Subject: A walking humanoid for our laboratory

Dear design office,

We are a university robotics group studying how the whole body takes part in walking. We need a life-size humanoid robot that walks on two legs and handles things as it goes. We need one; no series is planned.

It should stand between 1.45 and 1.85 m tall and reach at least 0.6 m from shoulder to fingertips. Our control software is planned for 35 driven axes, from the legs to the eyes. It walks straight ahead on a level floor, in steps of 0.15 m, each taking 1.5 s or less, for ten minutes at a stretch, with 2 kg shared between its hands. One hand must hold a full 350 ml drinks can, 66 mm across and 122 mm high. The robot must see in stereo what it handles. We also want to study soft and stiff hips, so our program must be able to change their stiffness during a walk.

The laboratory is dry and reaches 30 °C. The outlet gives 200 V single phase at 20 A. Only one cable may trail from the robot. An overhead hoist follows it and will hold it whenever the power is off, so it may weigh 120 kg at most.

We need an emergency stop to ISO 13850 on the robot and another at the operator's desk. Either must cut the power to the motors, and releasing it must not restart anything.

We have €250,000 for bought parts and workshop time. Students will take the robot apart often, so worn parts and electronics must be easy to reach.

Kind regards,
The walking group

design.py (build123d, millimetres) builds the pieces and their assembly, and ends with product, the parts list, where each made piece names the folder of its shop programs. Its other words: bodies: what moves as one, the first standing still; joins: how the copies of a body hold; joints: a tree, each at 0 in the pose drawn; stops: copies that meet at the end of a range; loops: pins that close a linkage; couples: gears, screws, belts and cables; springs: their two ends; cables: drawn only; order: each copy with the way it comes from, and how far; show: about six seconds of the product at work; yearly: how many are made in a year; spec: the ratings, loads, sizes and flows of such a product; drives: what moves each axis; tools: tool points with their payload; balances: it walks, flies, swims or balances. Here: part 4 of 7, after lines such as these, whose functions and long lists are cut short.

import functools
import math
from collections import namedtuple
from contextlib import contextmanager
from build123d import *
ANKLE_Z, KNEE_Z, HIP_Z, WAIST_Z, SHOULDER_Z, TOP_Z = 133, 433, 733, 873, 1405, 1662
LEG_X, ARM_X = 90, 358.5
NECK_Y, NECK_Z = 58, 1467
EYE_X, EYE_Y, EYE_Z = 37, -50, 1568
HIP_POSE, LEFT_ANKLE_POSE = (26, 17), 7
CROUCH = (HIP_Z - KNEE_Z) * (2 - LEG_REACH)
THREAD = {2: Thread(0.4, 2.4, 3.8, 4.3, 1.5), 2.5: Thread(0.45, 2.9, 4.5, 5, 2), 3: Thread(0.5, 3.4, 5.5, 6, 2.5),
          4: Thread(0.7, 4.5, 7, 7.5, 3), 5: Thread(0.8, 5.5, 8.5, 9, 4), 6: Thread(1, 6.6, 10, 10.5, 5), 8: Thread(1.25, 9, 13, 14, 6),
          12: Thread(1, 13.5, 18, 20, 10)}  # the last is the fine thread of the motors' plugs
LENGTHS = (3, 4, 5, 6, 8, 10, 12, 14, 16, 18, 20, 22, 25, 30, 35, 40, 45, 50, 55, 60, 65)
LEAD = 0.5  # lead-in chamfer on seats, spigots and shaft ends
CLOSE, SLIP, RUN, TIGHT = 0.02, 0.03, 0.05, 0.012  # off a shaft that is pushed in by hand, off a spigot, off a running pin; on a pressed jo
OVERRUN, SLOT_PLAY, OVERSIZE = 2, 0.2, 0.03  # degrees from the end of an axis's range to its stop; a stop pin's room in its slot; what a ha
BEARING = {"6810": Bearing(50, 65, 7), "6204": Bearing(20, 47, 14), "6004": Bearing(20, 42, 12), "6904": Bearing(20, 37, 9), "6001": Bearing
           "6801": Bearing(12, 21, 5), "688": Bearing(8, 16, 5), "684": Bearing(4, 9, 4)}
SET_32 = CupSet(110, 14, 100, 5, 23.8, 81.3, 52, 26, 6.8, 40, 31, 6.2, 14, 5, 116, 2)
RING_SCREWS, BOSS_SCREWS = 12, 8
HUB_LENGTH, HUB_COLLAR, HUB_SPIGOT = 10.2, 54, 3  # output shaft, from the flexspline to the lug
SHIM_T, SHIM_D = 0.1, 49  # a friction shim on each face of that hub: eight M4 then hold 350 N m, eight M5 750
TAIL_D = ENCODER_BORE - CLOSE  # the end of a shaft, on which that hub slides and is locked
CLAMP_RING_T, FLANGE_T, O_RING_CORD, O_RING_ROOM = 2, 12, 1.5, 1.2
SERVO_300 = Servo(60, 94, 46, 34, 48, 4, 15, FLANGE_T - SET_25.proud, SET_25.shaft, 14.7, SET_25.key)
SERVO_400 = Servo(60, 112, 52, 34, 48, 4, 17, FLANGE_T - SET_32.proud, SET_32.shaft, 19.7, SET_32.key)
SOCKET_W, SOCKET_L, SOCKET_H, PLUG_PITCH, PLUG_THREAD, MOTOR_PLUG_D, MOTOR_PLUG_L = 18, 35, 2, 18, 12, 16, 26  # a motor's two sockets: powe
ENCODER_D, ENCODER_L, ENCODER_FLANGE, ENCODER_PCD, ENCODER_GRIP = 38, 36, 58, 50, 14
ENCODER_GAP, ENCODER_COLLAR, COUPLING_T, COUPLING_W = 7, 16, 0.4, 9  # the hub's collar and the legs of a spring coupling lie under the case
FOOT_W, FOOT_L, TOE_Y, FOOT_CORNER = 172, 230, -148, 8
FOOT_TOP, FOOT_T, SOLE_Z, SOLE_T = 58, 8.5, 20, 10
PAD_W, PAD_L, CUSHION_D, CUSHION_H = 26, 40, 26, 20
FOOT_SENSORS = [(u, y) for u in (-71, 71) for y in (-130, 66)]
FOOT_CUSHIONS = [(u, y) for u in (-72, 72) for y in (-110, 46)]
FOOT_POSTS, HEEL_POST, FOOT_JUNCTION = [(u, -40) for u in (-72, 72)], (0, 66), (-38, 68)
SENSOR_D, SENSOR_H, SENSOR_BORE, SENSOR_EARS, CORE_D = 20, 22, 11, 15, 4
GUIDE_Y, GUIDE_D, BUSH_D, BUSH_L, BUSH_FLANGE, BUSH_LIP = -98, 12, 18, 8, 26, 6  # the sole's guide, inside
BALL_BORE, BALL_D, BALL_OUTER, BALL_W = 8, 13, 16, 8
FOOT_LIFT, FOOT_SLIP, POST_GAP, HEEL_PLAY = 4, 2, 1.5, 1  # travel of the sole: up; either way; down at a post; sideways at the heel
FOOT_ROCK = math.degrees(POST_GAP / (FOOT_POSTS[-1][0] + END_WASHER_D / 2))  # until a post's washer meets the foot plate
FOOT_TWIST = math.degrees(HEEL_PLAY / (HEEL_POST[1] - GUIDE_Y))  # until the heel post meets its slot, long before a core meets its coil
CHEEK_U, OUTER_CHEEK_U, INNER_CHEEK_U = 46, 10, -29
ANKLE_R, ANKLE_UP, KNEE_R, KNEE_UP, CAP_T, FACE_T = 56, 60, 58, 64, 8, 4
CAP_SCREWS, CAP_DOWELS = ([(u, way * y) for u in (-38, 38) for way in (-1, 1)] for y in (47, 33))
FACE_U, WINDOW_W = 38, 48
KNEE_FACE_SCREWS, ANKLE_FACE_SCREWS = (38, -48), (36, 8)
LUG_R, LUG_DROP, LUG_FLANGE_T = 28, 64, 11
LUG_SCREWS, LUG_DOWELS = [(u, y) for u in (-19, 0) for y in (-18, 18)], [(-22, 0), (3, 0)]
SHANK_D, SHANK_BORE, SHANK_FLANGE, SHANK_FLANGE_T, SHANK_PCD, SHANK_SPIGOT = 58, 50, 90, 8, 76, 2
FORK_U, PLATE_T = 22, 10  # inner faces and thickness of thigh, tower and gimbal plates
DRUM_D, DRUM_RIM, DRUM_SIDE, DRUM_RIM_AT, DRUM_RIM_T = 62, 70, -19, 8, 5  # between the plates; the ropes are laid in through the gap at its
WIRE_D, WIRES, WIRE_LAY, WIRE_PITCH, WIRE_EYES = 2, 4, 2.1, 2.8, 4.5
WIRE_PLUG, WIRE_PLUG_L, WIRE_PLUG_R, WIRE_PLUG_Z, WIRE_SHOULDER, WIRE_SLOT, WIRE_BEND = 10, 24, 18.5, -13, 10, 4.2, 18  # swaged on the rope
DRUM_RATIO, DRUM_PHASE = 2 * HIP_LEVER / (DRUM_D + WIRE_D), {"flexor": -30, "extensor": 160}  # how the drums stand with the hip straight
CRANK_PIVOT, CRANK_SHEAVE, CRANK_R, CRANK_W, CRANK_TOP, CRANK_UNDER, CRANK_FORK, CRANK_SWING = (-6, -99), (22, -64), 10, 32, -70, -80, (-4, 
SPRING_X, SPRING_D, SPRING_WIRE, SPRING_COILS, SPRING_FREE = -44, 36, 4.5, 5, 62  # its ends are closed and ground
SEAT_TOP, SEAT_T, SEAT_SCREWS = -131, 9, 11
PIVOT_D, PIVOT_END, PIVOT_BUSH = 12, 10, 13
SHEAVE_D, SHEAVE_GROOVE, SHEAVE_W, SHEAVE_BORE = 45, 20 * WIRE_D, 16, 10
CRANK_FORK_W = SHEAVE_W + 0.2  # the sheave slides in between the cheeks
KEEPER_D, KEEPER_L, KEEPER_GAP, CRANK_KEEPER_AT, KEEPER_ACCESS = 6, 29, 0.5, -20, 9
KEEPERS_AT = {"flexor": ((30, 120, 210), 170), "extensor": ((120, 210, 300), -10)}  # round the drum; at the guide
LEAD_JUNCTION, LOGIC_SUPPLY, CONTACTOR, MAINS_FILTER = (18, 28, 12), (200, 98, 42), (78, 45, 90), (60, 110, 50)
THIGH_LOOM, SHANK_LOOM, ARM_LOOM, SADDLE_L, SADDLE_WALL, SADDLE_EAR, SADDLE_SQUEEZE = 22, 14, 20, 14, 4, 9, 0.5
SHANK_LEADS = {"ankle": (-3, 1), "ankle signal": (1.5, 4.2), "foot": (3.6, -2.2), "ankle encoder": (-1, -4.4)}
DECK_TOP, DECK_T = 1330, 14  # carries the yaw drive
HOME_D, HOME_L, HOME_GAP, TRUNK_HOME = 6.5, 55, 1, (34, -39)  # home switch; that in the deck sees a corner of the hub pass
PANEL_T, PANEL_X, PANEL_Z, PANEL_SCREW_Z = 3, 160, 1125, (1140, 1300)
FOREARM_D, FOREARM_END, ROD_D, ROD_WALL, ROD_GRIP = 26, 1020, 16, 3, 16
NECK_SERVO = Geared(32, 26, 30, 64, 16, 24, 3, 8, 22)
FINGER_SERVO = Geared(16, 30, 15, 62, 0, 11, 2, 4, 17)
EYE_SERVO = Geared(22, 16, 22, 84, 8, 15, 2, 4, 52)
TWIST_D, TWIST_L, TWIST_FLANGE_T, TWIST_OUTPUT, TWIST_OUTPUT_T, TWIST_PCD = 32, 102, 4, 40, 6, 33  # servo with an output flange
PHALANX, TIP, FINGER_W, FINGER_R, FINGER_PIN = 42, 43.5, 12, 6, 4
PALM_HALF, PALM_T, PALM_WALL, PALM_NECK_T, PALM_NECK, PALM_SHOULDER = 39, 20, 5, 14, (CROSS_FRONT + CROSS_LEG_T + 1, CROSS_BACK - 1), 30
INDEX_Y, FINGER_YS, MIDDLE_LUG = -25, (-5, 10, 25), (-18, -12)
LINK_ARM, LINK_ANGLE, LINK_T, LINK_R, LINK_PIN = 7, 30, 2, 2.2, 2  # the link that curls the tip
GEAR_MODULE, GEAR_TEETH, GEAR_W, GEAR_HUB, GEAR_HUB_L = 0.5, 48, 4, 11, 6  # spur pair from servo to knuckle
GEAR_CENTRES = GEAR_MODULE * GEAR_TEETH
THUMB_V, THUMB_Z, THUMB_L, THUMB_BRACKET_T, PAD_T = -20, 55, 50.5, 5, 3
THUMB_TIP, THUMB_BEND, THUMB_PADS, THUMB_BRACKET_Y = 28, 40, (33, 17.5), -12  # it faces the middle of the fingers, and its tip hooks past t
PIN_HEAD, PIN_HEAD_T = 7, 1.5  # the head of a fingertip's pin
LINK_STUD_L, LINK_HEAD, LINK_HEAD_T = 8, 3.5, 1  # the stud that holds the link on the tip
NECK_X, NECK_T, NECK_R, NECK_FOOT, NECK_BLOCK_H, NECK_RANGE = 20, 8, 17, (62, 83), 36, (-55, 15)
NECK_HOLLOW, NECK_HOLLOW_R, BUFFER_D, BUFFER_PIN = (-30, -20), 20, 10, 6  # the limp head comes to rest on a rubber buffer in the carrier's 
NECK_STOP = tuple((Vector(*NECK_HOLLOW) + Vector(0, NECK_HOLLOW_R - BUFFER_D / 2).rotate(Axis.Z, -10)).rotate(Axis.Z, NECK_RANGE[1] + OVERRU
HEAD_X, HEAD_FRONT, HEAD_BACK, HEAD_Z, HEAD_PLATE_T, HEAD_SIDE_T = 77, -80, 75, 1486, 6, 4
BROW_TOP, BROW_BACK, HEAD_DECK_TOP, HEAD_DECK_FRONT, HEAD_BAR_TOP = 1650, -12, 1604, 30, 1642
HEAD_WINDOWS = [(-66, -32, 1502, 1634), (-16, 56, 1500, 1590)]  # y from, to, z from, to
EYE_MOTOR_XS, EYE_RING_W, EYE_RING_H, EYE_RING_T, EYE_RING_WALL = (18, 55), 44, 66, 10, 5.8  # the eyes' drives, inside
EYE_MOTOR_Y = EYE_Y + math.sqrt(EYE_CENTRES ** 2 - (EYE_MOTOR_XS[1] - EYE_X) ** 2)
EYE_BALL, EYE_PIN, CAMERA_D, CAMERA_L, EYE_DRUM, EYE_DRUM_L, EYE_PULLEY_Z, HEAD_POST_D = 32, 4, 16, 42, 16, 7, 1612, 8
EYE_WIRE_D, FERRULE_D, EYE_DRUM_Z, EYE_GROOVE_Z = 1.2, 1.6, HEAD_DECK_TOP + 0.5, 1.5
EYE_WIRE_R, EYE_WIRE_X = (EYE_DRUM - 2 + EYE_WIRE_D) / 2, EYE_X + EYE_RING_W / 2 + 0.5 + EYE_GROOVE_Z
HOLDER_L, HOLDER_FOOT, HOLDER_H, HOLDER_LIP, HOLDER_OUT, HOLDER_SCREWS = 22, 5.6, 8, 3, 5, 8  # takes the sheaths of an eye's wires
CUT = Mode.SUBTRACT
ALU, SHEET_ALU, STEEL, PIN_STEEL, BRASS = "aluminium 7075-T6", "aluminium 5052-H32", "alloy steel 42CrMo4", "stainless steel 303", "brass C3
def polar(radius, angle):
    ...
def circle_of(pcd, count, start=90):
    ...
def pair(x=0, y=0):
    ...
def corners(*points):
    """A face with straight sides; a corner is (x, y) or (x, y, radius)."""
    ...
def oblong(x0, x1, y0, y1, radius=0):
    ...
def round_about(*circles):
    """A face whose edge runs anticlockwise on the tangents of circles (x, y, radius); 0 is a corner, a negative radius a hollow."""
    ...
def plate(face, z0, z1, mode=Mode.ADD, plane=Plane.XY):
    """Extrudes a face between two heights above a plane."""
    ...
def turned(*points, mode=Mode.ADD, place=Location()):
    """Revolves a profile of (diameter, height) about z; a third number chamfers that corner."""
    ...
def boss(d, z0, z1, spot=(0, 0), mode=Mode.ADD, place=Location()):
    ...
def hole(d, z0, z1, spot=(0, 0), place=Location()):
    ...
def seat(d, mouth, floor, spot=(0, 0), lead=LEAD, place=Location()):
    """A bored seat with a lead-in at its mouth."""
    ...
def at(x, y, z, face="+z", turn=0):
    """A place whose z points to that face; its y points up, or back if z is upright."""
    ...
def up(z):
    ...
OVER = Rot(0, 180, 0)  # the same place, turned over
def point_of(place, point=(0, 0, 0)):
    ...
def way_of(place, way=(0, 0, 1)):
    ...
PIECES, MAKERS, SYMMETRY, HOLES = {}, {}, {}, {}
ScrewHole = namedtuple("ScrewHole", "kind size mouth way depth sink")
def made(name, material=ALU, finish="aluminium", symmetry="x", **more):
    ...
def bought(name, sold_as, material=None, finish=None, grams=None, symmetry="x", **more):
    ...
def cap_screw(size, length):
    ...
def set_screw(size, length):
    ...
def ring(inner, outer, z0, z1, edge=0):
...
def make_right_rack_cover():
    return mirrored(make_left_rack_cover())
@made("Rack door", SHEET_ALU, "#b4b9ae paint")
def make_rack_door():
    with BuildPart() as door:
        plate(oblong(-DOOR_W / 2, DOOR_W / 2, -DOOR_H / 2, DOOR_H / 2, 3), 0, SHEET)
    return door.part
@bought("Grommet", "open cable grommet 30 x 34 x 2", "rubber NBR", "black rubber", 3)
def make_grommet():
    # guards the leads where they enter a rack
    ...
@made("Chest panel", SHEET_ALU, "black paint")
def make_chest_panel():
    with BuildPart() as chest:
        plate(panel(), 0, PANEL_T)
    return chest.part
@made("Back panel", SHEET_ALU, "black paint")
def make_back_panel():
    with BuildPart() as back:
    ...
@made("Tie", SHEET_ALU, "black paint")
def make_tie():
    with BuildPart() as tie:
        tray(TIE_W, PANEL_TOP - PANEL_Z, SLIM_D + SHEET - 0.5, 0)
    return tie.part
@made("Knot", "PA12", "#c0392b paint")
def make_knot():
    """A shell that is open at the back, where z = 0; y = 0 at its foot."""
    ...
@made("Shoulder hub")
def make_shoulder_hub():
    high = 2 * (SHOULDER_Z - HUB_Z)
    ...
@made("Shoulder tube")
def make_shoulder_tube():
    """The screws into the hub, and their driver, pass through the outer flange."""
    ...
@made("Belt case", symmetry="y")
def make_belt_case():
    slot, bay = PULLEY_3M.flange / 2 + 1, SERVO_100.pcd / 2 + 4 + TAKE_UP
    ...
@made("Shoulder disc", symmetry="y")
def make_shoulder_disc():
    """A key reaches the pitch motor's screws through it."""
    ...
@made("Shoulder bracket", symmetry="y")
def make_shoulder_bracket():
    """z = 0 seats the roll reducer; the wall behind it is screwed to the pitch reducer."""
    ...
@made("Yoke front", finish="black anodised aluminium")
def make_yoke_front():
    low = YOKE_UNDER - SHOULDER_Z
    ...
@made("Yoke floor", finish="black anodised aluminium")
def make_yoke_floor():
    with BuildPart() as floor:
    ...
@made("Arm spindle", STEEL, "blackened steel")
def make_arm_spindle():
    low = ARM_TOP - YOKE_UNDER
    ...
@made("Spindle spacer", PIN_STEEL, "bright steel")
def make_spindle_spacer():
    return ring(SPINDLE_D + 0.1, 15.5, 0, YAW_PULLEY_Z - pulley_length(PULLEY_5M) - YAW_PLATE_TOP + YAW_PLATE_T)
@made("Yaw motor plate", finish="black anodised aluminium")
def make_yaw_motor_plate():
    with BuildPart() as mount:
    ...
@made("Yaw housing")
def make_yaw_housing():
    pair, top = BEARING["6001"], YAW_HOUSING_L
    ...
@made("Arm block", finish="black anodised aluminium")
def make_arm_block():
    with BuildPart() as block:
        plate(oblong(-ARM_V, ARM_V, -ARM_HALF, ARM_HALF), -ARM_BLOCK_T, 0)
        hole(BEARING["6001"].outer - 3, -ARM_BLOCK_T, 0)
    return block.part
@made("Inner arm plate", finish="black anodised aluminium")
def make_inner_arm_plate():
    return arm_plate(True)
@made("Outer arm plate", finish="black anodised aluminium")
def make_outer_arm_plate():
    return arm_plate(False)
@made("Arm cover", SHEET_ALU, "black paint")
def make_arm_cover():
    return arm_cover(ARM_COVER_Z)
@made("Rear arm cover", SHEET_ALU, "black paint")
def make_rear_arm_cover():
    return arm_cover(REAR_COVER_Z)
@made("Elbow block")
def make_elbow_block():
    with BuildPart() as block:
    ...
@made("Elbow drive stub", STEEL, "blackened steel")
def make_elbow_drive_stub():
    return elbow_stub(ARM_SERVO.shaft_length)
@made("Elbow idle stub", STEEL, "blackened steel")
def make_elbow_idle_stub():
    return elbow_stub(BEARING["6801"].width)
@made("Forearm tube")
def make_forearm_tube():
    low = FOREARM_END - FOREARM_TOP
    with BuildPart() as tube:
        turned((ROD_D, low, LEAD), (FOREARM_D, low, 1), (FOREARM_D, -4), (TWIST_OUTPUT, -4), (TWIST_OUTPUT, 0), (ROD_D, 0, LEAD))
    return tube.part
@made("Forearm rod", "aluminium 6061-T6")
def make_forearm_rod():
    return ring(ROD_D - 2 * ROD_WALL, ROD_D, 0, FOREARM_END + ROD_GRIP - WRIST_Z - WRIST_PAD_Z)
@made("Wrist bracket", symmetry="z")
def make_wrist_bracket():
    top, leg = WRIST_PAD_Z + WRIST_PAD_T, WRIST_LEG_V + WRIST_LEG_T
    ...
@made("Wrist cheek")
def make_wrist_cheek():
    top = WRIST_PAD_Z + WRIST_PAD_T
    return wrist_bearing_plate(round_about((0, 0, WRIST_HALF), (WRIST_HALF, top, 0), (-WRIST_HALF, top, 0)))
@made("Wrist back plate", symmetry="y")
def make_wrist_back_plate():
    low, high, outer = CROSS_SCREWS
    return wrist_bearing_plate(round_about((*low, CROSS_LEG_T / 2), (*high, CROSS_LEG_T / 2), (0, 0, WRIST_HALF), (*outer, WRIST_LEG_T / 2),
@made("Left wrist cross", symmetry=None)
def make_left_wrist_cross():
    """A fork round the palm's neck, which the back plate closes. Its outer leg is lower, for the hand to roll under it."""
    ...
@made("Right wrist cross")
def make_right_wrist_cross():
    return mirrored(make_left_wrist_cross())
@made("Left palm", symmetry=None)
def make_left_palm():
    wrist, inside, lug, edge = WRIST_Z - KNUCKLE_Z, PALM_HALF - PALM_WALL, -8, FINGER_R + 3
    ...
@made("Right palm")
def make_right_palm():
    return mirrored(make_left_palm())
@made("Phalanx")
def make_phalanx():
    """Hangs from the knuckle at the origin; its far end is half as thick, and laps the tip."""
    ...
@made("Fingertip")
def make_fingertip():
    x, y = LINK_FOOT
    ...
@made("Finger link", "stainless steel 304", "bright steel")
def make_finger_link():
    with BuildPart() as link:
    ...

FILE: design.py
@made("Finger pad", "rubber NR", "black rubber")
def make_finger_pad():
    with BuildPart() as pad:
        plate(oblong(-FINGER_W / 2, FINGER_W / 2, -13, 13, 2), 0, PAD_T)
    return pad.part


GEAR_Y = PALM_HALF + 1  # inner face of the finger gears


def knuckle_shaft(length):
    """Ground rod with a flat for the set screws."""
    with BuildPart() as shaft:
        boss(FINGER_PIN, 0, length)
        plate(oblong(-FINGER_PIN, FINGER_PIN, FINGER_PIN / 2 - 0.5, FINGER_PIN), 0, length, CUT)
    return shaft.part


@made("Finger shaft", PIN_STEEL, "bright steel")
def make_finger_shaft():
    return knuckle_shaft(GEAR_Y + GEAR_W + GEAR_HUB_L - sum(MIDDLE_LUG) / 2 - 0.1)


@made("Index shaft", PIN_STEEL, "bright steel")
def make_index_shaft():
    return knuckle_shaft(GEAR_Y + GEAR_W + GEAR_HUB_L + sum(MIDDLE_LUG) / 2 - 0.1)


GEAR_BACKLASH = 0.05


@made("Finger gear", BRASS, "brass")
def make_finger_gear():
    """Involute teeth, 20 degrees."""
    pitch, angle = GEAR_CENTRES / 2, math.radians(20)
    base, root, tip = pitch * math.cos(angle), pitch - 1.25 * GEAR_MODULE, pitch + GEAR_MODULE

    def flank(radius):
        roll = math.acos(base / radius)
        return math.degrees((math.pi * GEAR_MODULE / 2 - GEAR_BACKLASH) / (2 * pitch) + math.tan(angle) - angle - math.tan(roll) + roll)

    with BuildPart() as gear:
        with BuildSketch():
            with BuildLine():
                for k in range(GEAR_TEETH):
                    middle, onward = 360 * k / GEAR_TEETH, 360 * (k + 1) / GEAR_TEETH
                    rise, fall = ([polar(r, middle + way * flank(r)) for r in (root, pitch, tip)] for way in (-1, 1))
                    ThreePointArc(*rise)
                    Line(rise[2], fall[2])
                    ThreePointArc(*fall[::-1])
                    Line(fall[0], polar(root, onward - flank(root)))
            make_face()
        extrude(amount=GEAR_W)
        turned((0, GEAR_W), (GEAR_HUB, GEAR_W), (GEAR_HUB, GEAR_W + GEAR_HUB_L, LEAD), (0, GEAR_W + GEAR_HUB_L))
        hole(FINGER_PIN, 0, GEAR_W + GEAR_HUB_L)
    return gear.part


for title, d, length in (("Link pin", LINK_PIN, 8), ("Neck pin", NECK_SERVO.shaft, 20),
                         ("Eye pin", EYE_PIN, 14), ("Eye drum pin", EYE_PIN, 20)):
    bought(title, f"ISO2338 {d}x{length}")(functools.partial(dowel, d, length))


def tip_pin(span):
    """Pressed through the fingertips, which curl as one. Its head lies beside the first phalanx, so that no tip can move sideways."""
    with BuildPart() as pin:
        turned((0, -PIN_HEAD_T), (PIN_HEAD, -PIN_HEAD_T, 0.3), (PIN_HEAD, 0), (FINGER_PIN + 0.02, 0), (FINGER_PIN + 0.02, span + FINGER_W, 0.3), (0, span + FINGER_W))
    return pin.part


@made("Finger pin", PIN_STEEL, "bright steel")
def make_finger_pin():
    return tip_pin(FINGER_YS[-1] - FINGER_YS[0])


@made("Index pin", PIN_STEEL, "bright steel")
def make_index_pin():
    return tip_pin(0)


@made("Link stud", PIN_STEEL, "bright steel")
def make_link_stud():
    """Pressed into the fingertip, through the link, which its head keeps on."""
    shank, top = LINK_PIN + 0.02, LINK_STUD_L + LINK_HEAD_T
    with BuildPart() as stud:
        turned((0, 0), (shank, 0, 0.3), (shank, LINK_STUD_L), (LINK_HEAD, LINK_STUD_L), (LINK_HEAD, top, 0.3), (0, top))
    return stud.part


@made("Thumb bracket", symmetry="y")
def make_thumb_bracket():
    foot = -PALM_T / 2 - THUMB_V
    with BuildPart() as bracket:
        plate(round_about((0, 0, 9.5), (foot, -13, 0), (foot, 13, 0)), 0, THUMB_BRACKET_T)
        hole(FINGER_SERVO.shaft + 0.5, 0, THUMB_BRACKET_T)
    return bracket.part


@made("Thumb", symmetry="z")
def make_thumb():
    x, y = polar(THUMB_TIP, THUMB_BEND - 90)
    hollow = FINGER_R + 8
    with BuildPart() as thumb:
        plate(round_about((0, 0, FINGER_R), (0, -THUMB_L, FINGER_R), (x, y - THUMB_L, FINGER_R), (hollow, hollow * math.tan(math.radians(THUMB_BEND / 2)) - THUMB_L, FINGER_R - hollow)),
              -FINGER_W / 2, FINGER_W / 2)
        hole(FINGER_SERVO.shaft, -FINGER_W, FINGER_W)
    return thumb.part


# ================================================================ neck and head
NECK_TOP = HEAD_Z - TWIST_FLANGE_T - TWIST_OUTPUT_T
HEAD_INSIDE = HEAD_X - HEAD_SIDE_T


@made("Neck block")
def make_neck_block():
    with BuildPart() as block:
        plate(oblong(-NECK_X, NECK_X, *NECK_FOOT), 0, NECK_BLOCK_H)
    return block.part


def neck_bracket_outline():
    low, (front, back) = DECK_TOP - NECK_Z, (y - NECK_Y for y in NECK_FOOT)
    return round_about((front, low, 0), (back, low, 0), (back - 30, -40, 30), (0, 0, NECK_R), (*NECK_STOP, BUFFER_PIN), (front - 10, -32, -10))


@made("Neck drive bracket")
def make_neck_drive_bracket():
    with BuildPart() as bracket:
        plate(neck_bracket_outline(), -NECK_X - NECK_T, -NECK_X)
        seat(NECK_SERVO.pilot, -NECK_X - NECK_T, -NECK_X)
    return bracket.part


@made("Neck idle bracket")
def make_neck_idle_bracket():
    pivot = BEARING["688"]
    with BuildPart() as bracket:
        plate(neck_bracket_outline(), NECK_X, NECK_X + NECK_T)
        seat(pivot.outer, NECK_X, NECK_X + pivot.width)
        hole(pivot.outer - 3, NECK_X, NECK_X + NECK_T)
    return bracket.part


bought("Neck buffer", f"rubber tube {BUFFER_PIN} x {BUFFER_D}, 70 Shore A", "rubber NBR", "black rubber", 2)(functools.partial(ring, BUFFER_PIN, BUFFER_D, 1 - NECK_X, NECK_X - 1))


@made("Neck carrier")
def make_neck_carrier():
    front, top = -NECK_Y - TWIST_OUTPUT / 2, NECK_TOP - NECK_Z
    with BuildPart() as carrier:
        plate(round_about((0, 0, top), (front, top, 0), (front, 0, 0), (*NECK_HOLLOW, -NECK_HOLLOW_R)), 0.5 - NECK_X, NECK_X - 0.5)
        hole(NECK_SERVO.shaft, -NECK_X, NECK_X)
        hole(ROD_D, 0, top, place=at(-NECK_Y, 0, 0, "+y"))
    return carrier.part


@made("Head base")
def make_head_base():
    with BuildPart() as base:
        plate(oblong(-HEAD_INSIDE, HEAD_INSIDE, HEAD_FRONT, HEAD_BACK), 0, HEAD_PLATE_T)
        seat(TWIST_D, 0, HEAD_PLATE_T)
        for side in (-1, 1):
            plate(oblong(*sorted((28 * side, 62 * side)), -34, 62, 8), 0, HEAD_PLATE_T, CUT)
            eye_seat(side, HEAD_PLATE_T, -1)
    return base.part


def eye_seat(side, mouth, way):
    pivot = BEARING["684"]
    seat(pivot.outer, mouth, mouth + way * pivot.width, (side * EYE_X, EYE_Y), 0.3)
    hole(pivot.outer - 2, mouth, mouth + way * HEAD_PLATE_T, (side * EYE_X, EYE_Y))


@made("Brow")
def make_brow():
    with BuildPart() as brow:
        plate(oblong(-HEAD_INSIDE, HEAD_INSIDE, HEAD_FRONT, BROW_BACK), 0, HEAD_PLATE_T)
        for side in (-1, 1):
            eye_seat(side, 0, 1)
            for y0, y1 in ((HEAD_FRONT + 7, EYE_Y - 9), (EYE_Y + 9, BROW_BACK - 7)):
                plate(oblong(*sorted((7 * side, 62 * side)), y0, y1, 5), 0, HEAD_PLATE_T, CUT)
    return brow.part


@made("Nose post")
def make_nose_post():
    with BuildPart() as post:
        plate(oblong(-3, 3, HEAD_Z + HEAD_PLATE_T - EYE_Z, BROW_TOP - HEAD_PLATE_T - EYE_Z), -4, 4)
    return post.part


@made("Head side", symmetry="z")
def make_head_side():
    with BuildPart() as side:
        plate(corners((HEAD_FRONT, HEAD_Z - EYE_Z, 3), (HEAD_BACK, HEAD_Z - EYE_Z, 3), (HEAD_BACK, HEAD_DECK_TOP + 20 - EYE_Z, 3), (HEAD_BACK - 18, HEAD_DECK_TOP + 20 - EYE_Z, 3),
                      (HEAD_BACK - 18, HEAD_DECK_TOP + 2 - EYE_Z, 4.5), (BROW_BACK, HEAD_DECK_TOP + 2 - EYE_Z, 6), (BROW_BACK, BROW_TOP + 2 - EYE_Z, 3), (HEAD_FRONT, BROW_TOP + 2 - EYE_Z, 3)),
              -HEAD_SIDE_T / 2, HEAD_SIDE_T / 2)
        for y0, y1, z0, z1 in HEAD_WINDOWS:
            plate(oblong(y0, y1, z0 - EYE_Z, z1 - EYE_Z, 5), -HEAD_SIDE_T, HEAD_SIDE_T, CUT)
    return side.part


EYE_MOTORS = [(side * x, EYE_MOTOR_Y) for side in (-1, 1) for x in EYE_MOTOR_XS]


@made("Head deck")
def make_head_deck():
    with BuildPart() as deck:
        plate(oblong(-HEAD_INSIDE, HEAD_INSIDE, HEAD_DECK_FRONT, HEAD_BACK), -HEAD_PLATE_T, 0)
        for spot in EYE_MOTORS:
            seat(EYE_SERVO.pilot, -HEAD_PLATE_T, 0, spot, 0.3)
    return deck.part


@made("Encoder bar", finish="black anodised aluminium")
def make_encoder_bar():
    with BuildPart() as bar:
        plate(oblong(-EYE_MOTOR_XS[1] - 12, EYE_MOTOR_XS[1] + 12, EYE_MOTOR_Y - 12, EYE_MOTOR_Y + 12, 6), -PANEL_T, 0)
        for spot in EYE_MOTORS:
            hole(EYE_SERVO.shaft + 1, -PANEL_T, 0, spot)
    return bar.part


@made("Head post")
def make_head_post():
    high = HEAD_BAR_TOP - PANEL_T - HEAD_DECK_TOP
    with BuildPart() as post:
        turned((0, 0), (HEAD_POST_D, 0, 0.3), (HEAD_POST_D, high, 0.3), (0, high))
    return post.part


@made("Eye ring")
def make_eye_ring():
    w, h = EYE_RING_W / 2, EYE_RING_H / 2
    with BuildPart() as gimbal:
        plate(oblong(-w, w, -h, h, 12), -EYE_RING_T / 2, EYE_RING_T / 2)
        plate(oblong(EYE_RING_WALL - w, w - EYE_RING_WALL, EYE_RING_WALL - h, h - EYE_RING_WALL, 7), -EYE_RING_T, EYE_RING_T, CUT)
        hole(EYE_PIN, -h, h, place=at(0, 0, 0, "+y"))
        hole(EYE_PIN + RUN, -w, w, place=at(0, 0, 0, "+x"))
    return gimbal.part


EYE_SPINDLE_L = BROW_TOP - EYE_Z - EYE_RING_H / 2 + EYE_RING_WALL


@made("Eye spindle", PIN_STEEL, "bright steel")
def make_eye_spindle():
    """Its thicker end is pressed into the ring."""
    with BuildPart() as spindle:
        turned((0, 0), (EYE_PIN + 0.02, 0), (EYE_PIN + 0.02, EYE_RING_WALL), (EYE_PIN, EYE_RING_WALL), (EYE_PIN, EYE_SPINDLE_L), (0, EYE_SPINDLE_L))
    return spindle.part


@made("Eyeball", "PA12", "white plastic")
def make_eyeball():
    with BuildPart() as eyeball:
        Sphere(EYE_BALL / 2, rotation=(0, 0, 45))
        Hole(CAMERA_D / 2)
        hole(EYE_PIN + 0.1, -EYE_BALL, EYE_BALL, place=at(0, 0, 0, "+x"))
    return eyeball.part


@made("Sheath holder")
def make_sheath_holder():
    """The ferrules of two sheaths are bonded in its lip, in line with a drum's groove."""
    with BuildPart() as holder:
        plate(oblong(-HOLDER_L / 2, HOLDER_L / 2, -HOLDER_FOOT / 2, HOLDER_FOOT / 2), 0, HOLDER_H)
        plate(oblong(-HOLDER_L / 2, HOLDER_L / 2, 0, HOLDER_OUT + 2.5), HOLDER_H - HOLDER_LIP, HOLDER_H)
        for x in (-EYE_WIRE_R, EYE_WIRE_R):
            hole(FERRULE_D, 0, HOLDER_H, (x, HOLDER_OUT))
    return holder.part


@made("Eye drum", BRASS, "brass")
def make_eye_drum():
    """The wires' ends are soldered in its groove."""
    with BuildPart() as drum:
        turned((EYE_PIN, 0), (EYE_DRUM, 0), (EYE_DRUM, 0.8), (EYE_DRUM - 2, 0.8), (EYE_DRUM - 2, 2.3), (EYE_DRUM, 2.3), (EYE_DRUM, 3), (9, 3), (9, EYE_DRUM_L), (EYE_PIN, EYE_DRUM_L))
    return drum.part


# ================================================================ layout: places, joints, screws and the order of assembly
Copy = namedtuple("Copy", "name piece body place")
POSE = {"pelvis": up(-CROUCH)}
COPIES, BODIES, JOINTS, JOINS, STOPS, LOOPS, COUPLES, DRIVES, SPRINGS, CABLES, TOOLS = {}, {"pelvis": []}, [], [], [], [], [], [], [], [], []
STEPS = [[]]  # the order of assembly, and above it the groups that are being built
LIMB = [None]  # "left" or "right" while a limb is laid out


@contextmanager
def limb(side):
    LIMB.append(side)
    yield int(side == "right")
    LIMB.pop()


def own(name):
    return f"{LIMB[-1]} {name}" if LIMB[-1] else name


def sided(vector):
    x, y, z = Vector(vector)
    return Vector(-x if LIMB[-1] == "right" else x, y, z)


def posed(body, point):
    return [round(c, 3) for c in point_of(POSE[body], sided(point))]


def posed_way(body, way):
    return [round(c, 6) for c in way_of(POSE[body], sided(way).normalized())]


def joint(name, on, moves, place, span=None, pose=0, kind="hinge", **more):
    point, axis = point_of(place), way_of(place) * (-1 if LIMB[-1] == "right" and kind != "slide" else 1)
    centre = sided(point)
    POSE[moves] = POSE[on] * Pos(centre) * Location((0, 0, 0), tuple(sided(axis)), pose) * Pos(-centre)
    BODIES[moves] = []
    reach = {"range": [round(end - pose, 2) for end in span]} if span else {}
    JOINTS.append({"name": name, "type": kind, "on": on, "moves": moves, "at": posed(on, point), "axis": posed_way(on, axis), **reach, **more})
    return name


def spinner(name, on, place, pose=0):
    """A rotor, drum or sheave: a body that turns all round."""
    return joint(own(name), on, own(name), place, pose=pose)

def fit(name, body, place):
    """Places one copy, without a step of its own."""
    if LIMB[-1] == "right":
        flip = SYMMETRY[name] or "x"
        name = name if SYMMETRY[name] else name.replace("Left ", "Right ")
        x_dir, z_dir = (sided(way_of(place, way)) * (-1 if flip == axis else 1) for axis, way in (("x", (1, 0, 0)), ("z", (0, 0, 1))))
        place = Location(Plane(sided(point_of(place)), x_dir, z_dir))
    copy = Copy(f"{name}-{len(COPIES.setdefault(name, [])) + 1}", name, body, place)
    COPIES[name].append(copy)
    BODIES[body].append(copy.name)
    return copy


def step(names, body, way, travel):
    STEPS[-1].append({"put": names, **({"from": posed_way(body, way), "travel": travel} if STEPS[-1] else {})})


def put(name, body, place, way=1, travel=120, join=None):
    """Places a copy and adds its step. way: 1 or -1 along its own z, or a direction. join: (copy, kind)."""
    copy = fit(name, body, place)
    step([copy.name], body, way_of(place) * way if way in (1, -1) else way, travel)
    if join:
        JOINS.append([copy.name, join[0].name, join[1]])
    return copy


def put_unit(parts, place, way=1, travel=120, turn=0):
    """The parts (name, body) of one bought unit go in together; the last stands turned by turn."""
    copies = [fit(name, body, place * Rot(0, 0, turn * (name == parts[-1][0]))) for name, body in parts]
    step([copy.name for copy in copies], parts[0][1], way_of(place) * way if way in (1, -1) else way, travel)
    return copies


@contextmanager
def group(name, body=None, way=None, travel=200):
    """What is built aside on the bench and then goes in as one."""
    STEPS.append([])
    yield
    steps = STEPS.pop()
    name = f"{own(name)} {sum(len(copies) for copies in COPIES.values())}"
    first = not STEPS[-1]
    STEPS[-1].append({"group": name, "steps": steps})
    STEPS[-1].append({"put": ["@" + name], **({} if first else {"from": posed_way(body, way), "travel": travel})})


def note_hole(copy, body, kind, size, place, depth, sink=0):
    """Gives the copy's piece a hole that starts at place and runs along its -z."""
    into_piece = (POSE[copy.body] * copy.place).inverse() * POSE[body]
    mouth, way = point_of(into_piece, sided(point_of(place))), way_of(into_piece, sided(way_of(place))) * -1
    key = (kind, size, *(round(c, 2) + 0 for c in (*mouth, *way)))
    HOLES.setdefault(copy.piece, {}).setdefault(key, ScrewHole(kind, size, mouth, way, depth, sink))


def standard_screw(kind, size, length):
    title, norm, shape = {"cap": ("Screw", "ISO4762", cap_screw), "set": ("Set screw", "ISO4026", set_screw)}[kind]
    name = f"{title} M{size:g}x{length}"
    if name not in PIECES:
        bought(name, f"{norm} M{size:g}x{length}", finish="blackened steel")(functools.partial(shape, size, length))
    return name


def screws(size, face, spots, through, into, grip, sink=0, reach=None, travel=0):
    """Screws at spots of a face (z outward), through these copies and, grip further in, into a tapped one. sink: depth of the counterbore.
    travel: how much further they come, if it is through an access hole."""
    length = max(n for n in LENGTHS if n <= grip - sink + (reach or 2 * size) + 1e-6)
    threaded = math.ceil(2 * (length + sink - grip + 2 * THREAD[size].pitch)) / 2
    names = []
    for spot in spots:
        place = face * Pos(*spot)
        for copy in through:
            note_hole(copy, into.body, "clear", size, place, grip, sink * (copy is through[0]))
        note_hole(into, into.body, "tapped", size, place * up(-grip), threaded)
        names.append(fit(standard_screw("cap", size, length), into.body, place * up(-sink)).name)
    step(names, into.body, way_of(face), travel + length + sink + 2)


def bolts(size, face, spots, through, grip, sink=0):
    """Screws at spots of a face, through these copies and into lock nuts behind them."""
    body, length = through[0].body, min(n for n in LENGTHS if n >= grip - sink + LOCK_NUTS[size][2] + THREAD[size].pitch)
    for spot in spots:
        for copy in through:
            note_hole(copy, body, "clear", size, face * Pos(*spot), grip, sink * (copy is through[0]))
    step([fit(standard_screw("cap", size, length), body, face * Pos(*spot, -sink)).name for spot in spots], body, way_of(face), length + sink + 2)
    for spot in spots:
        put(f"Lock nut M{size}", body, face * Pos(*spot, -grip) * OVER, travel=3 * size)


def clinch_nuts(sheet, face, thick, spots):
    """Nuts pressed into a sheet from behind, at spots of its face; for each, its spot and its copy."""
    for spot in spots:
        note_hole(sheet, sheet.body, "clinch", 3, face * Pos(*spot), thick)
    return [(spot, put("Clinch nut M3", sheet.body, face * Pos(*spot, -thick) * OVER, 1, 10, (sheet, "press"))) for spot in spots]


def into_nuts(face, nuts, through, grip, travel=0):
    """grip: from that face to the back of the sheet."""
    for spot, nut in nuts:
        screws(3, face, [spot], through, nut, grip - CLINCH_SHANK, reach=5, travel=travel)


def standard_dowel(d, length, hard=False):
    name = f"Hardened dowel {d}x{length}" if hard else f"Dowel {d}x{length}"
    if name not in PIECES:
        sold = (f"hardened dowel pin {d} x {length}, steel, ground {OVERSIZE} oversize", "bearing steel 100Cr6", "ground steel") if hard else (f"ISO2338 {d}x{length}",)
        bought(name, *sold)(functools.partial(dowel, d + OVERSIZE * hard, length))
    return name


def dowels(d, length, face, spots, through, into, grip, slotted=False):
    """Dowels that locate and clock a piece before its screws go in: driven flush at spots of a face, through it and, grip further in, into the other.
    slotted: the last one passes a slot of that piece in place of a round hole."""
    for spot in spots:
        if not (slotted and spot == spots[-1]):
            note_hole(through, into.body, "bored", d, face * Pos(*spot), grip)
        note_hole(into, into.body, "reamed", d, face * Pos(*spot, -grip), length - grip + 1)
        put(standard_dowel(d, length), into.body, face * Pos(*spot, -length), 1, length + 2, (into, "press"))


def standing_pin(d, length, face, into, sunk, hard=False):
    """A dowel pressed so deep into a face, which stands proud of it."""
    note_hole(into, into.body, "reamed", d, face, sunk + 0.5)
    return put(standard_dowel(d, length, hard), into.body, face * up(-sunk), 1, sunk + 2, (into, "press"))


def cross_pin(d, length, face, pieces, across):
    """A dowel in the middle of a hole that runs right through these pieces, across in all."""
    for copy in pieces:
        note_hole(copy, copy.body, "bored", d, face, across)
    pin = put(standard_dowel(d, length), pieces[0].body, face * up(-(across + length) / 2), 1, across + 4)
    for copy in pieces:
        joined(pin, copy)
    return pin


def grub(size, axis, hub, bears, wall, travel=0, sunk=0):
    """A set screw on the z of axis, which starts at the shaft's middle: it bears at one radius, and the hub ends at the other."""
    length = min(n for n in LENGTHS if n >= max(wall - sunk - bears - 0.5, size))
    note_hole(hub, hub.body, "through", size, axis * up(wall + 1), wall + 1)
    step([fit(standard_screw("set", size, length), hub.body, axis * up(bears + length)).name], hub.body, way_of(axis), travel or length + 2)


RADIAL = Rot(-90, 0, 0)  # z turned to where y was: the side of a shaft's flat


def bearing(number, place, housing, inner_body, way=1):
    """Presses a bearing that stands on place into its housing, and returns the inner ring."""
    outer, inner = put_unit([(f"Bearing {number} outer ring", housing.body), (f"Bearing {number} inner ring", inner_body)], place, way, 40)
    JOINS.append([outer.name, housing.name, "press"])
    return inner


def joined(a, b, kind="press"):
    JOINS.append([a.name, b.name, kind])


def driven(name, fixed, moving, rated, peak, speed, **more):
    DRIVES.append({"joint": name, "by": [fixed.name, moving.name], "rated": rated, "peak": peak, "speed": speed, **more})


def couple(follows, drive, a, b, **more):
    COUPLES.append({"follows": follows, "drive": drive, "between": [a.name, b.name], **more})


def wired(follows, drive, ratio):
    COUPLES.append({"follows": follows, "drive": drive, "ratio": round(ratio, 2), "cable": True})


PORTS = {}
SOCKETS = []  # those of the AC servos; a plug goes in once it is in no screw's way


def port(name, body, place):
    PORTS[own(name)] = [body, posed(body, point_of(place)), posed_way(body, way_of(place))]


def terminals(name, body, place, w, length, h):
    """A box-shaped unit takes leads at three places on each face: "junction +x", "junction +x 1" and "junction +x -1"."""
    for axis, out, along, across in (("x", w, length, h), ("y", length, w, h), ("z", h, w, length)):
        for face in ("+" + axis, "-" + axis):
            for k in (-1, 0, 1):
                spot = (0, 0.3 * k * across) if axis == "z" and across > along else (0.3 * k * along, 0)
                port(f"{name} {face} {k}" if k else f"{name} {face}", body, place * up(h / 2) * at(0, 0, 0, face) * Pos(*spot, out / 2))


def junction(name, carrier, place):
    """Where the thin leads of a foot or hand branch and are clamped."""
    w, length, h = LEAD_JUNCTION
    block = put("Lead junction", carrier.body, place, travel=30)
    screws(3, place * up(h), junction_screws(w, length, h), [block], carrier, h, h - 7.5, reach=5)
    terminals(f"{name} junction", carrier.body, place, w, length, h)


def saddle(name, title, d, carrier, place, leads, sheet=0):
    """A loom comes along the y of place and ends under the saddle, where its leads go on. sheet: the carrier's thickness, if it is too thin to tap."""
    spots, high = pair((d + SADDLE_EAR) / 2), d + SADDLE_WALL
    nuts = clinch_nuts(carrier, place, sheet, spots) if sheet else None
    block = put(title, carrier.body, place, travel=30)
    if sheet:
        into_nuts(place * up(high), nuts, [block], high + sheet)
    else:
        screws(3, place * up(high), spots, [block], carrier, high, reach=8)
    onward = place * at(0, 0, d / 2, "+y")
    port(f"{name} loom", carrier.body, onward * OVER)
    for lead, spot in leads.items():
        port(f"{name} loom {lead}", carrier.body, onward * Pos(*spot))
    return onward


def servo(title, m, name, body, place, way=1, travel=120):
    """An AC servo with its rotor on a hinge of its own."""
    stator, _, rotor = put_unit([(f"{title} stator", body), (f"{title} encoder cap", body), (f"{title} rotor", spinner(f"{name} rotor", body, place))], place, way, travel)
    SOCKETS.append((LIMB[-1], name, stator, place * Pos(0, m.d / 2 + SOCKET_H, m.frame - 8 - SOCKET_L / 2) * RADIAL))
    return stator, rotor


def plug_in():
    """Screws the two plugs into each servo that has none yet."""
    while SOCKETS:
        side, name, stator, place = SOCKETS.pop(0)
        with limb(side):
            for title, lead, way in (("Motor plug", name, 1), ("Encoder plug", f"{name} signal", -1)):
                socket = place * Pos(0, way * PLUG_PITCH / 2)
                note_hole(stator, stator.body, "through", PLUG_THREAD, socket, 7)
                put(title, stator.body, socket, travel=10)
                port(lead, stator.body, socket * up(MOTOR_PLUG_L))


def encoder(name, place, carrier, shaft, turn=0):
    """It slides onto the shaft by hand. Its hub is turned until the index marks the joint's zero, and locked by a screw that a key reaches between the coupling's legs."""
    hub_at = POSE[shaft.body].inverse() * POSE[carrier.body] * place * Rot(0, 0, turn)
    parts = fit("Encoder case", carrier.body, place), fit("Encoder coupling", carrier.body, place), fit("Encoder hub", shaft.body, hub_at)
    step([part.name for part in parts], carrier.body, way_of(place), 40)
    screws(3, place * up(COUPLING_T), circle_of(ENCODER_PCD, 3), [parts[1]], carrier, COUPLING_T)
    grub(3, hub_at * up(ENCODER_GAP / 2) * Rot(90, 0, 0), parts[2], TAIL_D / 2, ENCODER_COLLAR / 2, ENCODER_FLANGE / 2)
    port(f"{name} encoder", carrier.body, place * Pos(0, -ENCODER_D / 2, ENCODER_L / 2) * Rot(90, 0, 0))


def home_switch(name, carrier, tip, below, wall):
    """Stands in a hole of the carrier; a set screw, so far below its tip, comes in along y."""
    put("Home switch", carrier.body, tip, travel=HOME_L + 5)
    grub(3, tip * up(-below) * RADIAL, carrier, (HOME_D - SLIP) / 2, wall)
    port(f"{name} home", carrier.body, tip * up(-HOME_L) * OVER)


def gear_output(title, lug_face, housing, body, shaft_name, cased):
    """Bearing, gear case, output shaft and its shims go into the housing; lug_face lies on the axis, at the lug, with z toward the motor."""
    gear = CUP_SETS[title][0]
    inner = bearing("6810", lug_face, housing, body, 1 if cased else -1)
    case = [put("Gear case", housing.body, lug_face * up(HUB_LENGTH + gear.cup))] if cased else []
    shaft = put(shaft_name, body, lug_face * up(HUB_LENGTH), join=(inner, "press"))
    shims = [put(f"Friction shim {32 if gear is SET_32 else 25}", body, lug_face * up(z), way) for z, way in ((0, -1), (HUB_LENGTH - SHIM_T, 1))]
    return [shaft, *shims], case


def gear_cup(title, lug_face, output, lug):
    """With the lug on the output shaft, the flexspline is bolted on. Its cup stays open for an anvil on the shaft's end until the far bearing is pressed."""
    gear = CUP_SETS[title][0]
    spline_seat = lug_face * up(HUB_LENGTH + gear.cup)
    cup = put(f"{title} flexspline", lug.body, spline_seat)
    clamp = put(f"Clamp ring {32 if gear is SET_32 else 25}", lug.body, spline_seat * up(gear.thick - gear.cup))
    grip = CLAMP_RING_T + gear.thick + HUB_LENGTH
    screws(gear.screw, lug_face * up(grip), circle_of(gear.boss_pcd, BOSS_SCREWS, 22.5), [clamp, cup, *output], lug, grip, reach=2.2 * gear.screw)
    return cup


def gear_input(title, name, joint_name, lug_face, housing, case, cup, ratio, turn=0):
    """With the far bearing home: circular spline, and the motor with its wave generator. turn: where the motor's socket points."""
    gear = CUP_SETS[title][0]
    size, motor, m = ("32", "Servo 400 W", SERVO_400) if gear is SET_32 else ("25", "Servo 300 W", SERVO_300)
    spline_seat = lug_face * up(HUB_LENGTH + gear.cup)
    spline = put(f"{title} circular spline", housing.body, spline_seat)
    top = spline_seat * Rot(0, 0, turn) * up(gear.width)
    with group(f"{name} motor", housing.body, way_of(top), 80):
        flange = put(f"Motor flange {size}", housing.body, top)
        stator, rotor = servo(motor, m, name, housing.body, top * up(FLANGE_T))
        screws(m.screw, top * up(O_RING_ROOM) * OVER, circle_of(m.pcd, 4, 45), [flange], stator, FLANGE_T - O_RING_ROOM, m.screw + 0.3)
        put(f"O-ring {o_ring_bore(gear)}", housing.body, top * up(O_RING_ROOM / 2), -1, 40)
        plug = put(f"{title} wave generator", rotor.body, top * up(-gear.width), -1, 40)
        washer = put("End washer", rotor.body, top * up(-gear.width) * OVER, 1, 20)
        screws(4, top * up(-gear.width - 2) * OVER, [(0, 0)], [washer], rotor, 2.5)
    grip = FLANGE_T + gear.width + (HUB_LENGTH + gear.cup - PLATE_T if case else 0)
    screws(gear.screw, spline_seat * up(gear.width + FLANGE_T), circle_of(gear.pcd, RING_SCREWS, 15), [flange, spline, *case], housing, grip, reach=2.3 * gear.screw)
    couple(rotor.body, joint_name, plug, cup, ratio=ratio, unit=True)
    return stator, rotor


# ---------------------------------------------------------------- leg
def lug_with_flange(lug_name, body, z):
    flange = put("Lug flange", body, at(LEG_X, 0, z - LUG_DROP))
    lug = put(lug_name, body, at(LEG_X, 0, z, "+x"), (0, 0, 1))
    under = at(LEG_X, 0, z - LUG_DROP - LUG_FLANGE_T, "-z")
    dowels(5, 20, under, [(-u, y) for u, y in LUG_DOWELS], flange, lug, LUG_FLANGE_T)
    screws(6, under, [(-u, y) for u, y in LUG_SCREWS], [flange], lug, LUG_FLANGE_T, 6.5)
    return lug, flange


def flange_down(flange, onto, z, bolted=False):
    top, spots = at(LEG_X, 0, z - LUG_DROP), circle_of(SHANK_PCD, 6, 0)
    dowels(4, 18, top, circle_of(SHANK_PCD, 2), flange, onto, LUG_FLANGE_T)
    if bolted:
        bolts(5, top, spots, [flange, onto], LUG_FLANGE_T + SHANK_FLANGE_T, 5.5)
    else:
        screws(5, top, spots, [flange], onto, LUG_FLANGE_T, 5.5, reach=7)


def lay_foot(foot):
    """Preloaded cushions carry the weight; pin, ball and slider let the sole lift, rock both ways and slip, and four sensors read it."""
    ball_at, sole_top = at(LEG_X, GUIDE_Y, BALL_Z), SOLE_Z + SOLE_T
    pin_body, slider_body, sole_body = own("sole guide"), own("sole slider"), own("sole")
    raised = {own("hip"): 15, own("knee"): 30, own("ankle"): 15}
    lift = joint(own("sole lift"), foot, pin_body, ball_at, (0, FOOT_LIFT), kind="slide", holds_by="load")
    joint(own("sole rock"), pin_body, slider_body, ball_at, (-FOOT_ROCK, FOOT_ROCK), kind="ball", holds_by="load", after=raised)
    JOINTS[-1]["range"] = {turn: [-round(end, 2), round(end, 2)] for turn, end in (("tilt", FOOT_ROCK), ("lean", FOOT_ROCK), ("turn", FOOT_TWIST))}
    slip = joint(own("sole slip"), slider_body, sole_body, at(LEG_X, GUIDE_Y, BALL_Z, "+y"), (-FOOT_SLIP, FOOT_SLIP), kind="slide", holds_by="load")
    sole = put("Sole plate", sole_body, at(LEG_X, 0, SOLE_Z))
    with group("slider", foot, (0, 0, -1), 40):
        slider = put("Slider", slider_body, ball_at)
        joined(put_unit([("Ball joint race", slider_body), ("Ball joint ball", pin_body)], ball_at, travel=20)[0], slider)
    pin, under_ball = put("Guide pin", pin_body, ball_at), ball_at * up(-BALL_W / 2) * OVER
    put("Washer M4", pin_body, under_ball, travel=20)
    screws(4, under_ball * up(WASHER_T), [(0, 0)], [], pin, WASHER_T + 0.2, reach=7)
    cover = put("Slider cover", sole_body, at(LEG_X, GUIDE_Y, SOLE_Z), -1, 30)
    screws(3, at(LEG_X, GUIDE_Y, SOLE_Z - 4, "-z"), [(u, y) for u in (-20, 20) for y in (-15, 15)], [cover], sole, 4)
    for u in (-1, 1):
        for y in (TOE_Y + PAD_L / 2, TOE_Y + FOOT_L - PAD_L / 2):
            put("Sole pad", sole_body, at(LEG_X + u * (FOOT_W - PAD_W) / 2, y, 0), -1, 30, (sole, "glue"))
    for u, y in FOOT_CUSHIONS:
        put("Cushion", sole_body, at(LEG_X + u, y, sole_top), 1, 60, (sole, "glue"))
    posts = []
    for u, y in (*FOOT_POSTS, HEEL_POST):
        posts.append(put("Foot post", sole_body, at(LEG_X + u, y, sole_top), travel=60))
        screws(6, at(LEG_X + u, y, SOLE_Z, "-z"), [(0, 0)], [sole], posts[-1], SOLE_T, reach=8)
    for u, y in FOOT_SENSORS:
        put("Travel sensor core", sole_body, at(LEG_X + u, y, sole_top), travel=20)
        note_hole(sole, sole_body, "tapped", CORE_D, at(LEG_X + u, y, sole_top), 7.5)
    with group("foot plate", foot, (0, 0, 1), 80):
        top = put("Foot plate", foot, at(LEG_X, 0, FOOT_TOP))
        bush = put("Guide bush", foot, at(LEG_X, GUIDE_Y, FOOT_TOP), 1, 30, (top, "press"))
        with group("ankle lug", foot, (0, 0, 1), 40):
            lug, flange = lug_with_flange("Ankle lug", foot, ANKLE_Z)
        flange_down(flange, top, ANKLE_Z)
    for k, (u, y) in enumerate(FOOT_SENSORS):
        place = at(LEG_X + u, y, FOOT_TOP, turn=45 * math.copysign(1, u * y))
        coil = put("Travel sensor coil", foot, place, travel=40)
        screws(3, place * up(3), [(0, -SENSOR_EARS), (0, SENSOR_EARS)], [coil], top, 3)
        port(f"foot sensor {k}", foot, place * up(SENSOR_H))
    junction("foot", top, at(LEG_X + FOOT_JUNCTION[0], FOOT_JUNCTION[1], FOOT_TOP, turn=90))
    washer = put("End washer", pin_body, at(LEG_X, GUIDE_Y, GUIDE_TOP), travel=20)
    screws(4, at(LEG_X, GUIDE_Y, GUIDE_TOP + 2), [(0, 0)], [washer], pin, 2)
    for post, (u, y) in zip(posts, FOOT_POSTS):
        place = at(LEG_X + u, y, FOOT_TOP + POST_GAP)
        screws(4, place * up(2), [(0, 0)], [put("End washer", sole_body, place, travel=20)], post, 2, reach=6)
    STOPS.extend({"joint": name, "at": value, "between": [a.name, b.name]} for name, value, a, b in
                 ((lift, FOOT_LIFT, pin, top), (lift, 0, washer, bush), (slip, FOOT_SLIP, sole, slider), (slip, -FOOT_SLIP, sole, slider)))
    return lug


def lay_fork(name, z, body, moves, title, cheeks, shaft_name, lay_lug, turn):
    """An ankle or knee: two cheeks round a lug, the drive in the outer one, an encoder on the inner one."""
    axis = at(LEG_X, 0, z, "+x")
    outer = put(cheeks[0], body, axis)
    output, case = gear_output(title, axis * up(OUTER_CHEEK_U), outer, moves, shaft_name, False)
    with group(f"{name} lug", body, (-1, 0, 0), 250):
        lug = lay_lug()
    cup = gear_cup(title, axis * up(OUTER_CHEEK_U), output, lug)
    with group(f"{name} inner cheek", body, (-1, 0, 0), 80):
        inner = put(cheeks[1], body, axis)
        joined(bearing("6004", axis * up(INNER_CHEEK_U - BEARING["6004"].width), inner, moves), output[0])
    motor = gear_input(title, name, own(name), axis * up(OUTER_CHEEK_U), outer, case, cup, -100, turn)
    encoder(name, axis * up(-CHEEK_U) * OVER, inner, output[0], 120)
    return outer, inner, motor


def close_fork(cheeks, cap, face_name, z, radius, high, face_screws):
    for cheek, side in zip(cheeks, (1, -1)):
        dowels(4, 16, at(LEG_X, 0, z + high + CAP_T), [spot for spot in CAP_DOWELS if spot[0] * side > 0], cap, cheek, CAP_T)
        screws(5, at(LEG_X, 0, z + high + CAP_T), [spot for spot in CAP_SCREWS if spot[0] * side > 0], [cap], cheek, CAP_T)
    face = put(face_name, cap.body, at(LEG_X, -radius, z, "-y"), travel=40)
    for cheek, side in zip(cheeks, (1, -1)):
        screws(4, at(LEG_X, -radius - FACE_T, z, "-y"), [(side * FACE_U, h) for h in face_screws], [face], cheek, FACE_T, reach=6)


def lay_lower_leg():
    shank, cap_z = own("shank"), ANKLE_Z + ANKLE_UP
    *cheeks, motor = lay_fork("ankle", ANKLE_Z, shank, own("foot"), "Gear 25", ("Ankle outer cheek", "Ankle inner cheek"), "Ankle shaft", lambda: lay_foot(own("foot")), -30)
    driven(own("ankle"), *motor, 66, 157, 180)
    with group("shank", shank, (0, 0, 1), 60):
        cap = put("Ankle cap", shank, at(LEG_X, 0, cap_z))
        tube = put("Shank tube", shank, at(LEG_X, 0, cap_z + CAP_T))
        dowels(4, 16, at(LEG_X, 0, cap_z, "-z"), circle_of(SHANK_PCD, 1), cap, tube, CAP_T)
        bolts(5, at(LEG_X, 0, cap_z, "-z"), circle_of(SHANK_PCD, 6, 0), [cap, tube], CAP_T + SHANK_FLANGE_T, 5.2)
        with group("knee lug", shank, (0, 0, 1), 40):
            lug, flange = lug_with_flange("Knee lug", shank, KNEE_Z)
        flange_down(flange, tube, KNEE_Z, bolted=True)
    close_fork(cheeks, cap, "Ankle face", ANKLE_Z, ANKLE_R, ANKLE_UP, ANKLE_FACE_SCREWS)
    saddle("shank", "Shank saddle", SHANK_LOOM, cheeks[0], at(LEG_X + 24, ANKLE_R, ANKLE_Z + 40, "+y", -90), SHANK_LEADS)
    return lug


def drum_pose(name):
    return DRUM_PHASE[name] + DRUM_RATIO * HIP_POSE[LIMB[-1] == "right"]


def lay_winch(name, body, axis, spring_at, plates, spacers, turn):
    """One side of the antagonistic hip between two plates: motor, gear, drum and nonlinear spring. spacers: (piece, place)."""
    plate_at, drum_at = axis
    drum_body, leaves = spinner(f"{name} drum", body, drum_at, drum_pose(name)), 1 if name == "flexor" else -1
    outer = put(plates[0], body, plate_at)
    output, case = gear_output("Drum gear", drum_at * up(FORK_U), outer, drum_body, "Drum shaft", True)
    drum = put("Drum" if sided((leaves, 0, 0)).X > 0 else "Reverse drum", drum_body, drum_at, -1)
    cup = gear_cup("Drum gear", drum_at * up(FORK_U), output, drum)
    pivot_at = Pos(point_of(spring_at, (*CRANK_PIVOT, 0))) * at(0, 0, 0, "+x")
    crank_body = joint(own(f"{name} crank"), body, own(f"{name} crank"), spring_at * Pos(*CRANK_PIVOT), CRANK_SWING, holds_by="load")
    put("Pivot bush", body, pivot_at * up(FORK_U) * OVER, 1, 30, (outer, "press"))
    seat_at, toe_at = spring_at * Pos(SPRING_X, SEAT_TOP) * RADIAL, spring_at * Pos(SPRING_X, CRANK_UNDER) * RADIAL * OVER
    with group(f"{name} crank", body, (-1, 0, 0), 80):
        crank = put("Bell crank", crank_body, spring_at)
        guides = [put("Spring guide", crank_body, toe_at, 1, 20, (crank, "press"))]
        sheave_at, keeper_at = spring_at * Pos(*CRANK_SHEAVE), spring_at * Pos(*CRANK_KEEPER) * (OVER if LIMB[-1] == "right" else Location())
        hub, _ = put_unit([("Sheave hub", crank_body), ("Sheave rim", spinner(f"{name} idler", crank_body, sheave_at))], sheave_at, way_of(spring_at, (0, 1, 0)), 60)
        joined(put(standard_dowel(SHEAVE_BORE, CRANK_W), crank_body, sheave_at * up(-CRANK_W / 2), 1, 40, (crank, "press")), hub)
        put("Crank keeper", crank_body, keeper_at, way_of(spring_at, (1, 0, 0)), 20)
        screws(3, keeper_at * up(CRANK_W / 2), [(0, 0)], [crank], crank, (CRANK_W + CRANK_FORK_W) / 2)
        pivot = put("Crank pivot", crank_body, pivot_at)
        grub(4, spring_at * Pos(*CRANK_PIVOT) * Rot(90, 0, 0), crank, (PIVOT_D - SLIP) / 2, CRANK_R)
    spring = put("Hip spring", body, seat_at, -1, 50)
    with group(f"{name} seat", body, way_of(seat_at) * -1, 25):
        block = put("Spring seat", body, seat_at)
        guides.append(put("Spring guide", body, seat_at, 1, 20, (block, "press")))
    SPRINGS.append({"copy": spring.name, "from": [body, posed(body, point_of(seat_at))], "to": [crank_body, posed(body, point_of(toe_at))]})
    seat_spots = [tuple(point_of(plate_at.inverse() * seat_at, (x, 0, -SEAT_T / 2)))[:2] for x in (-SEAT_SCREWS, SEAT_SCREWS)]

    def tie(side, face):
        screws(4, face, [(x * way_of(face).X, y) for x, y in seat_spots], [side], block, PLATE_T, 4.3, reach=7)
        for rod, (x, y) in rods:
            screws(5, face, [(x * way_of(face).X, y)], [side], rod, PLATE_T)

    stop = "Spacer", [round(c, 2) for c in point_of(plate_at.inverse() * spring_at, CRANK_STOP)][:2]
    rods = [(put(rod, body, plate_at * Pos(*spot), -1, 60), spot) for rod, spot in (stop, *spacers)]
    STOPS.extend({"joint": crank_body, "at": end, "between": [a.name, b.name]} for end, (a, b) in zip(CRANK_SWING, ((crank, rods[0][0]), guides)))
    tie(outer, plate_at * up(FORK_U + PLATE_T))
    round_drum, at_guide = KEEPERS_AT[name]
    keepers = [drum_at * Rot(0, 0, angle) * Pos((DRUM_D + KEEPER_D) / 2 + WIRE_D + KEEPER_GAP, 0) for angle in round_drum]
    for rod, spot in rods:
        if rod.piece == "Sheave axle":
            keepers.append(plate_at * Pos(*spot) * Rot(0, 0, at_guide) * Pos(GUIDE_KEEPER_R, 0))
            put_unit([("Sheave hub", body), ("Sheave rim", spinner(f"{name} guide", body, plate_at * Pos(*spot)))], plate_at * Pos(*spot), -1, 50)
            put("Sheave spacer", body, plate_at * Pos(*spot), -1, 50)
    with group(f"{name} inner plate", body, (-1, 0, 0), 60):
        inner = put(plates[1], body, plate_at)
        joined(bearing("6904", drum_at * up(-FORK_U - BEARING["6904"].width), inner, drum_body), output[0])
        put("Pivot bush", body, pivot_at * up(-FORK_U), 1, 30, (inner, "press"))
    tie(inner, plate_at * up(-FORK_U - PLATE_T) * OVER)
    motor = gear_input("Drum gear", name, drum_body, drum_at * up(FORK_U), outer, case, cup, -80, turn)
    plug_at = drum_at * Pos(0, WIRE_PLUG_R, WIRE_PLUG_Z)
    put("Wire plug", drum_body, plug_at * Rot(0, 90 * leaves, 0) * up(WIRE_SHOULDER - WIRE_PLUG_L / 2), -1, 45)
    grub(4, plug_at * RADIAL, drum, WIRE_PLUG / 2, DRUM_D / 2 - WIRE_PLUG_R, 16, sunk=1.5)
    for place in keepers:
        keeper = put("Keeper", body, place * up(-FORK_U), way_of(place, (1, 0, 0)), 8)
        screws(3, place * up(-FORK_U - PLATE_T) * OVER, [(0, 0)], [inner], keeper, PLATE_T)
    encoder(f"{name} spring", pivot_at * up(FORK_U + PLATE_T), outer, pivot)
    return outer, inner, drum, motor
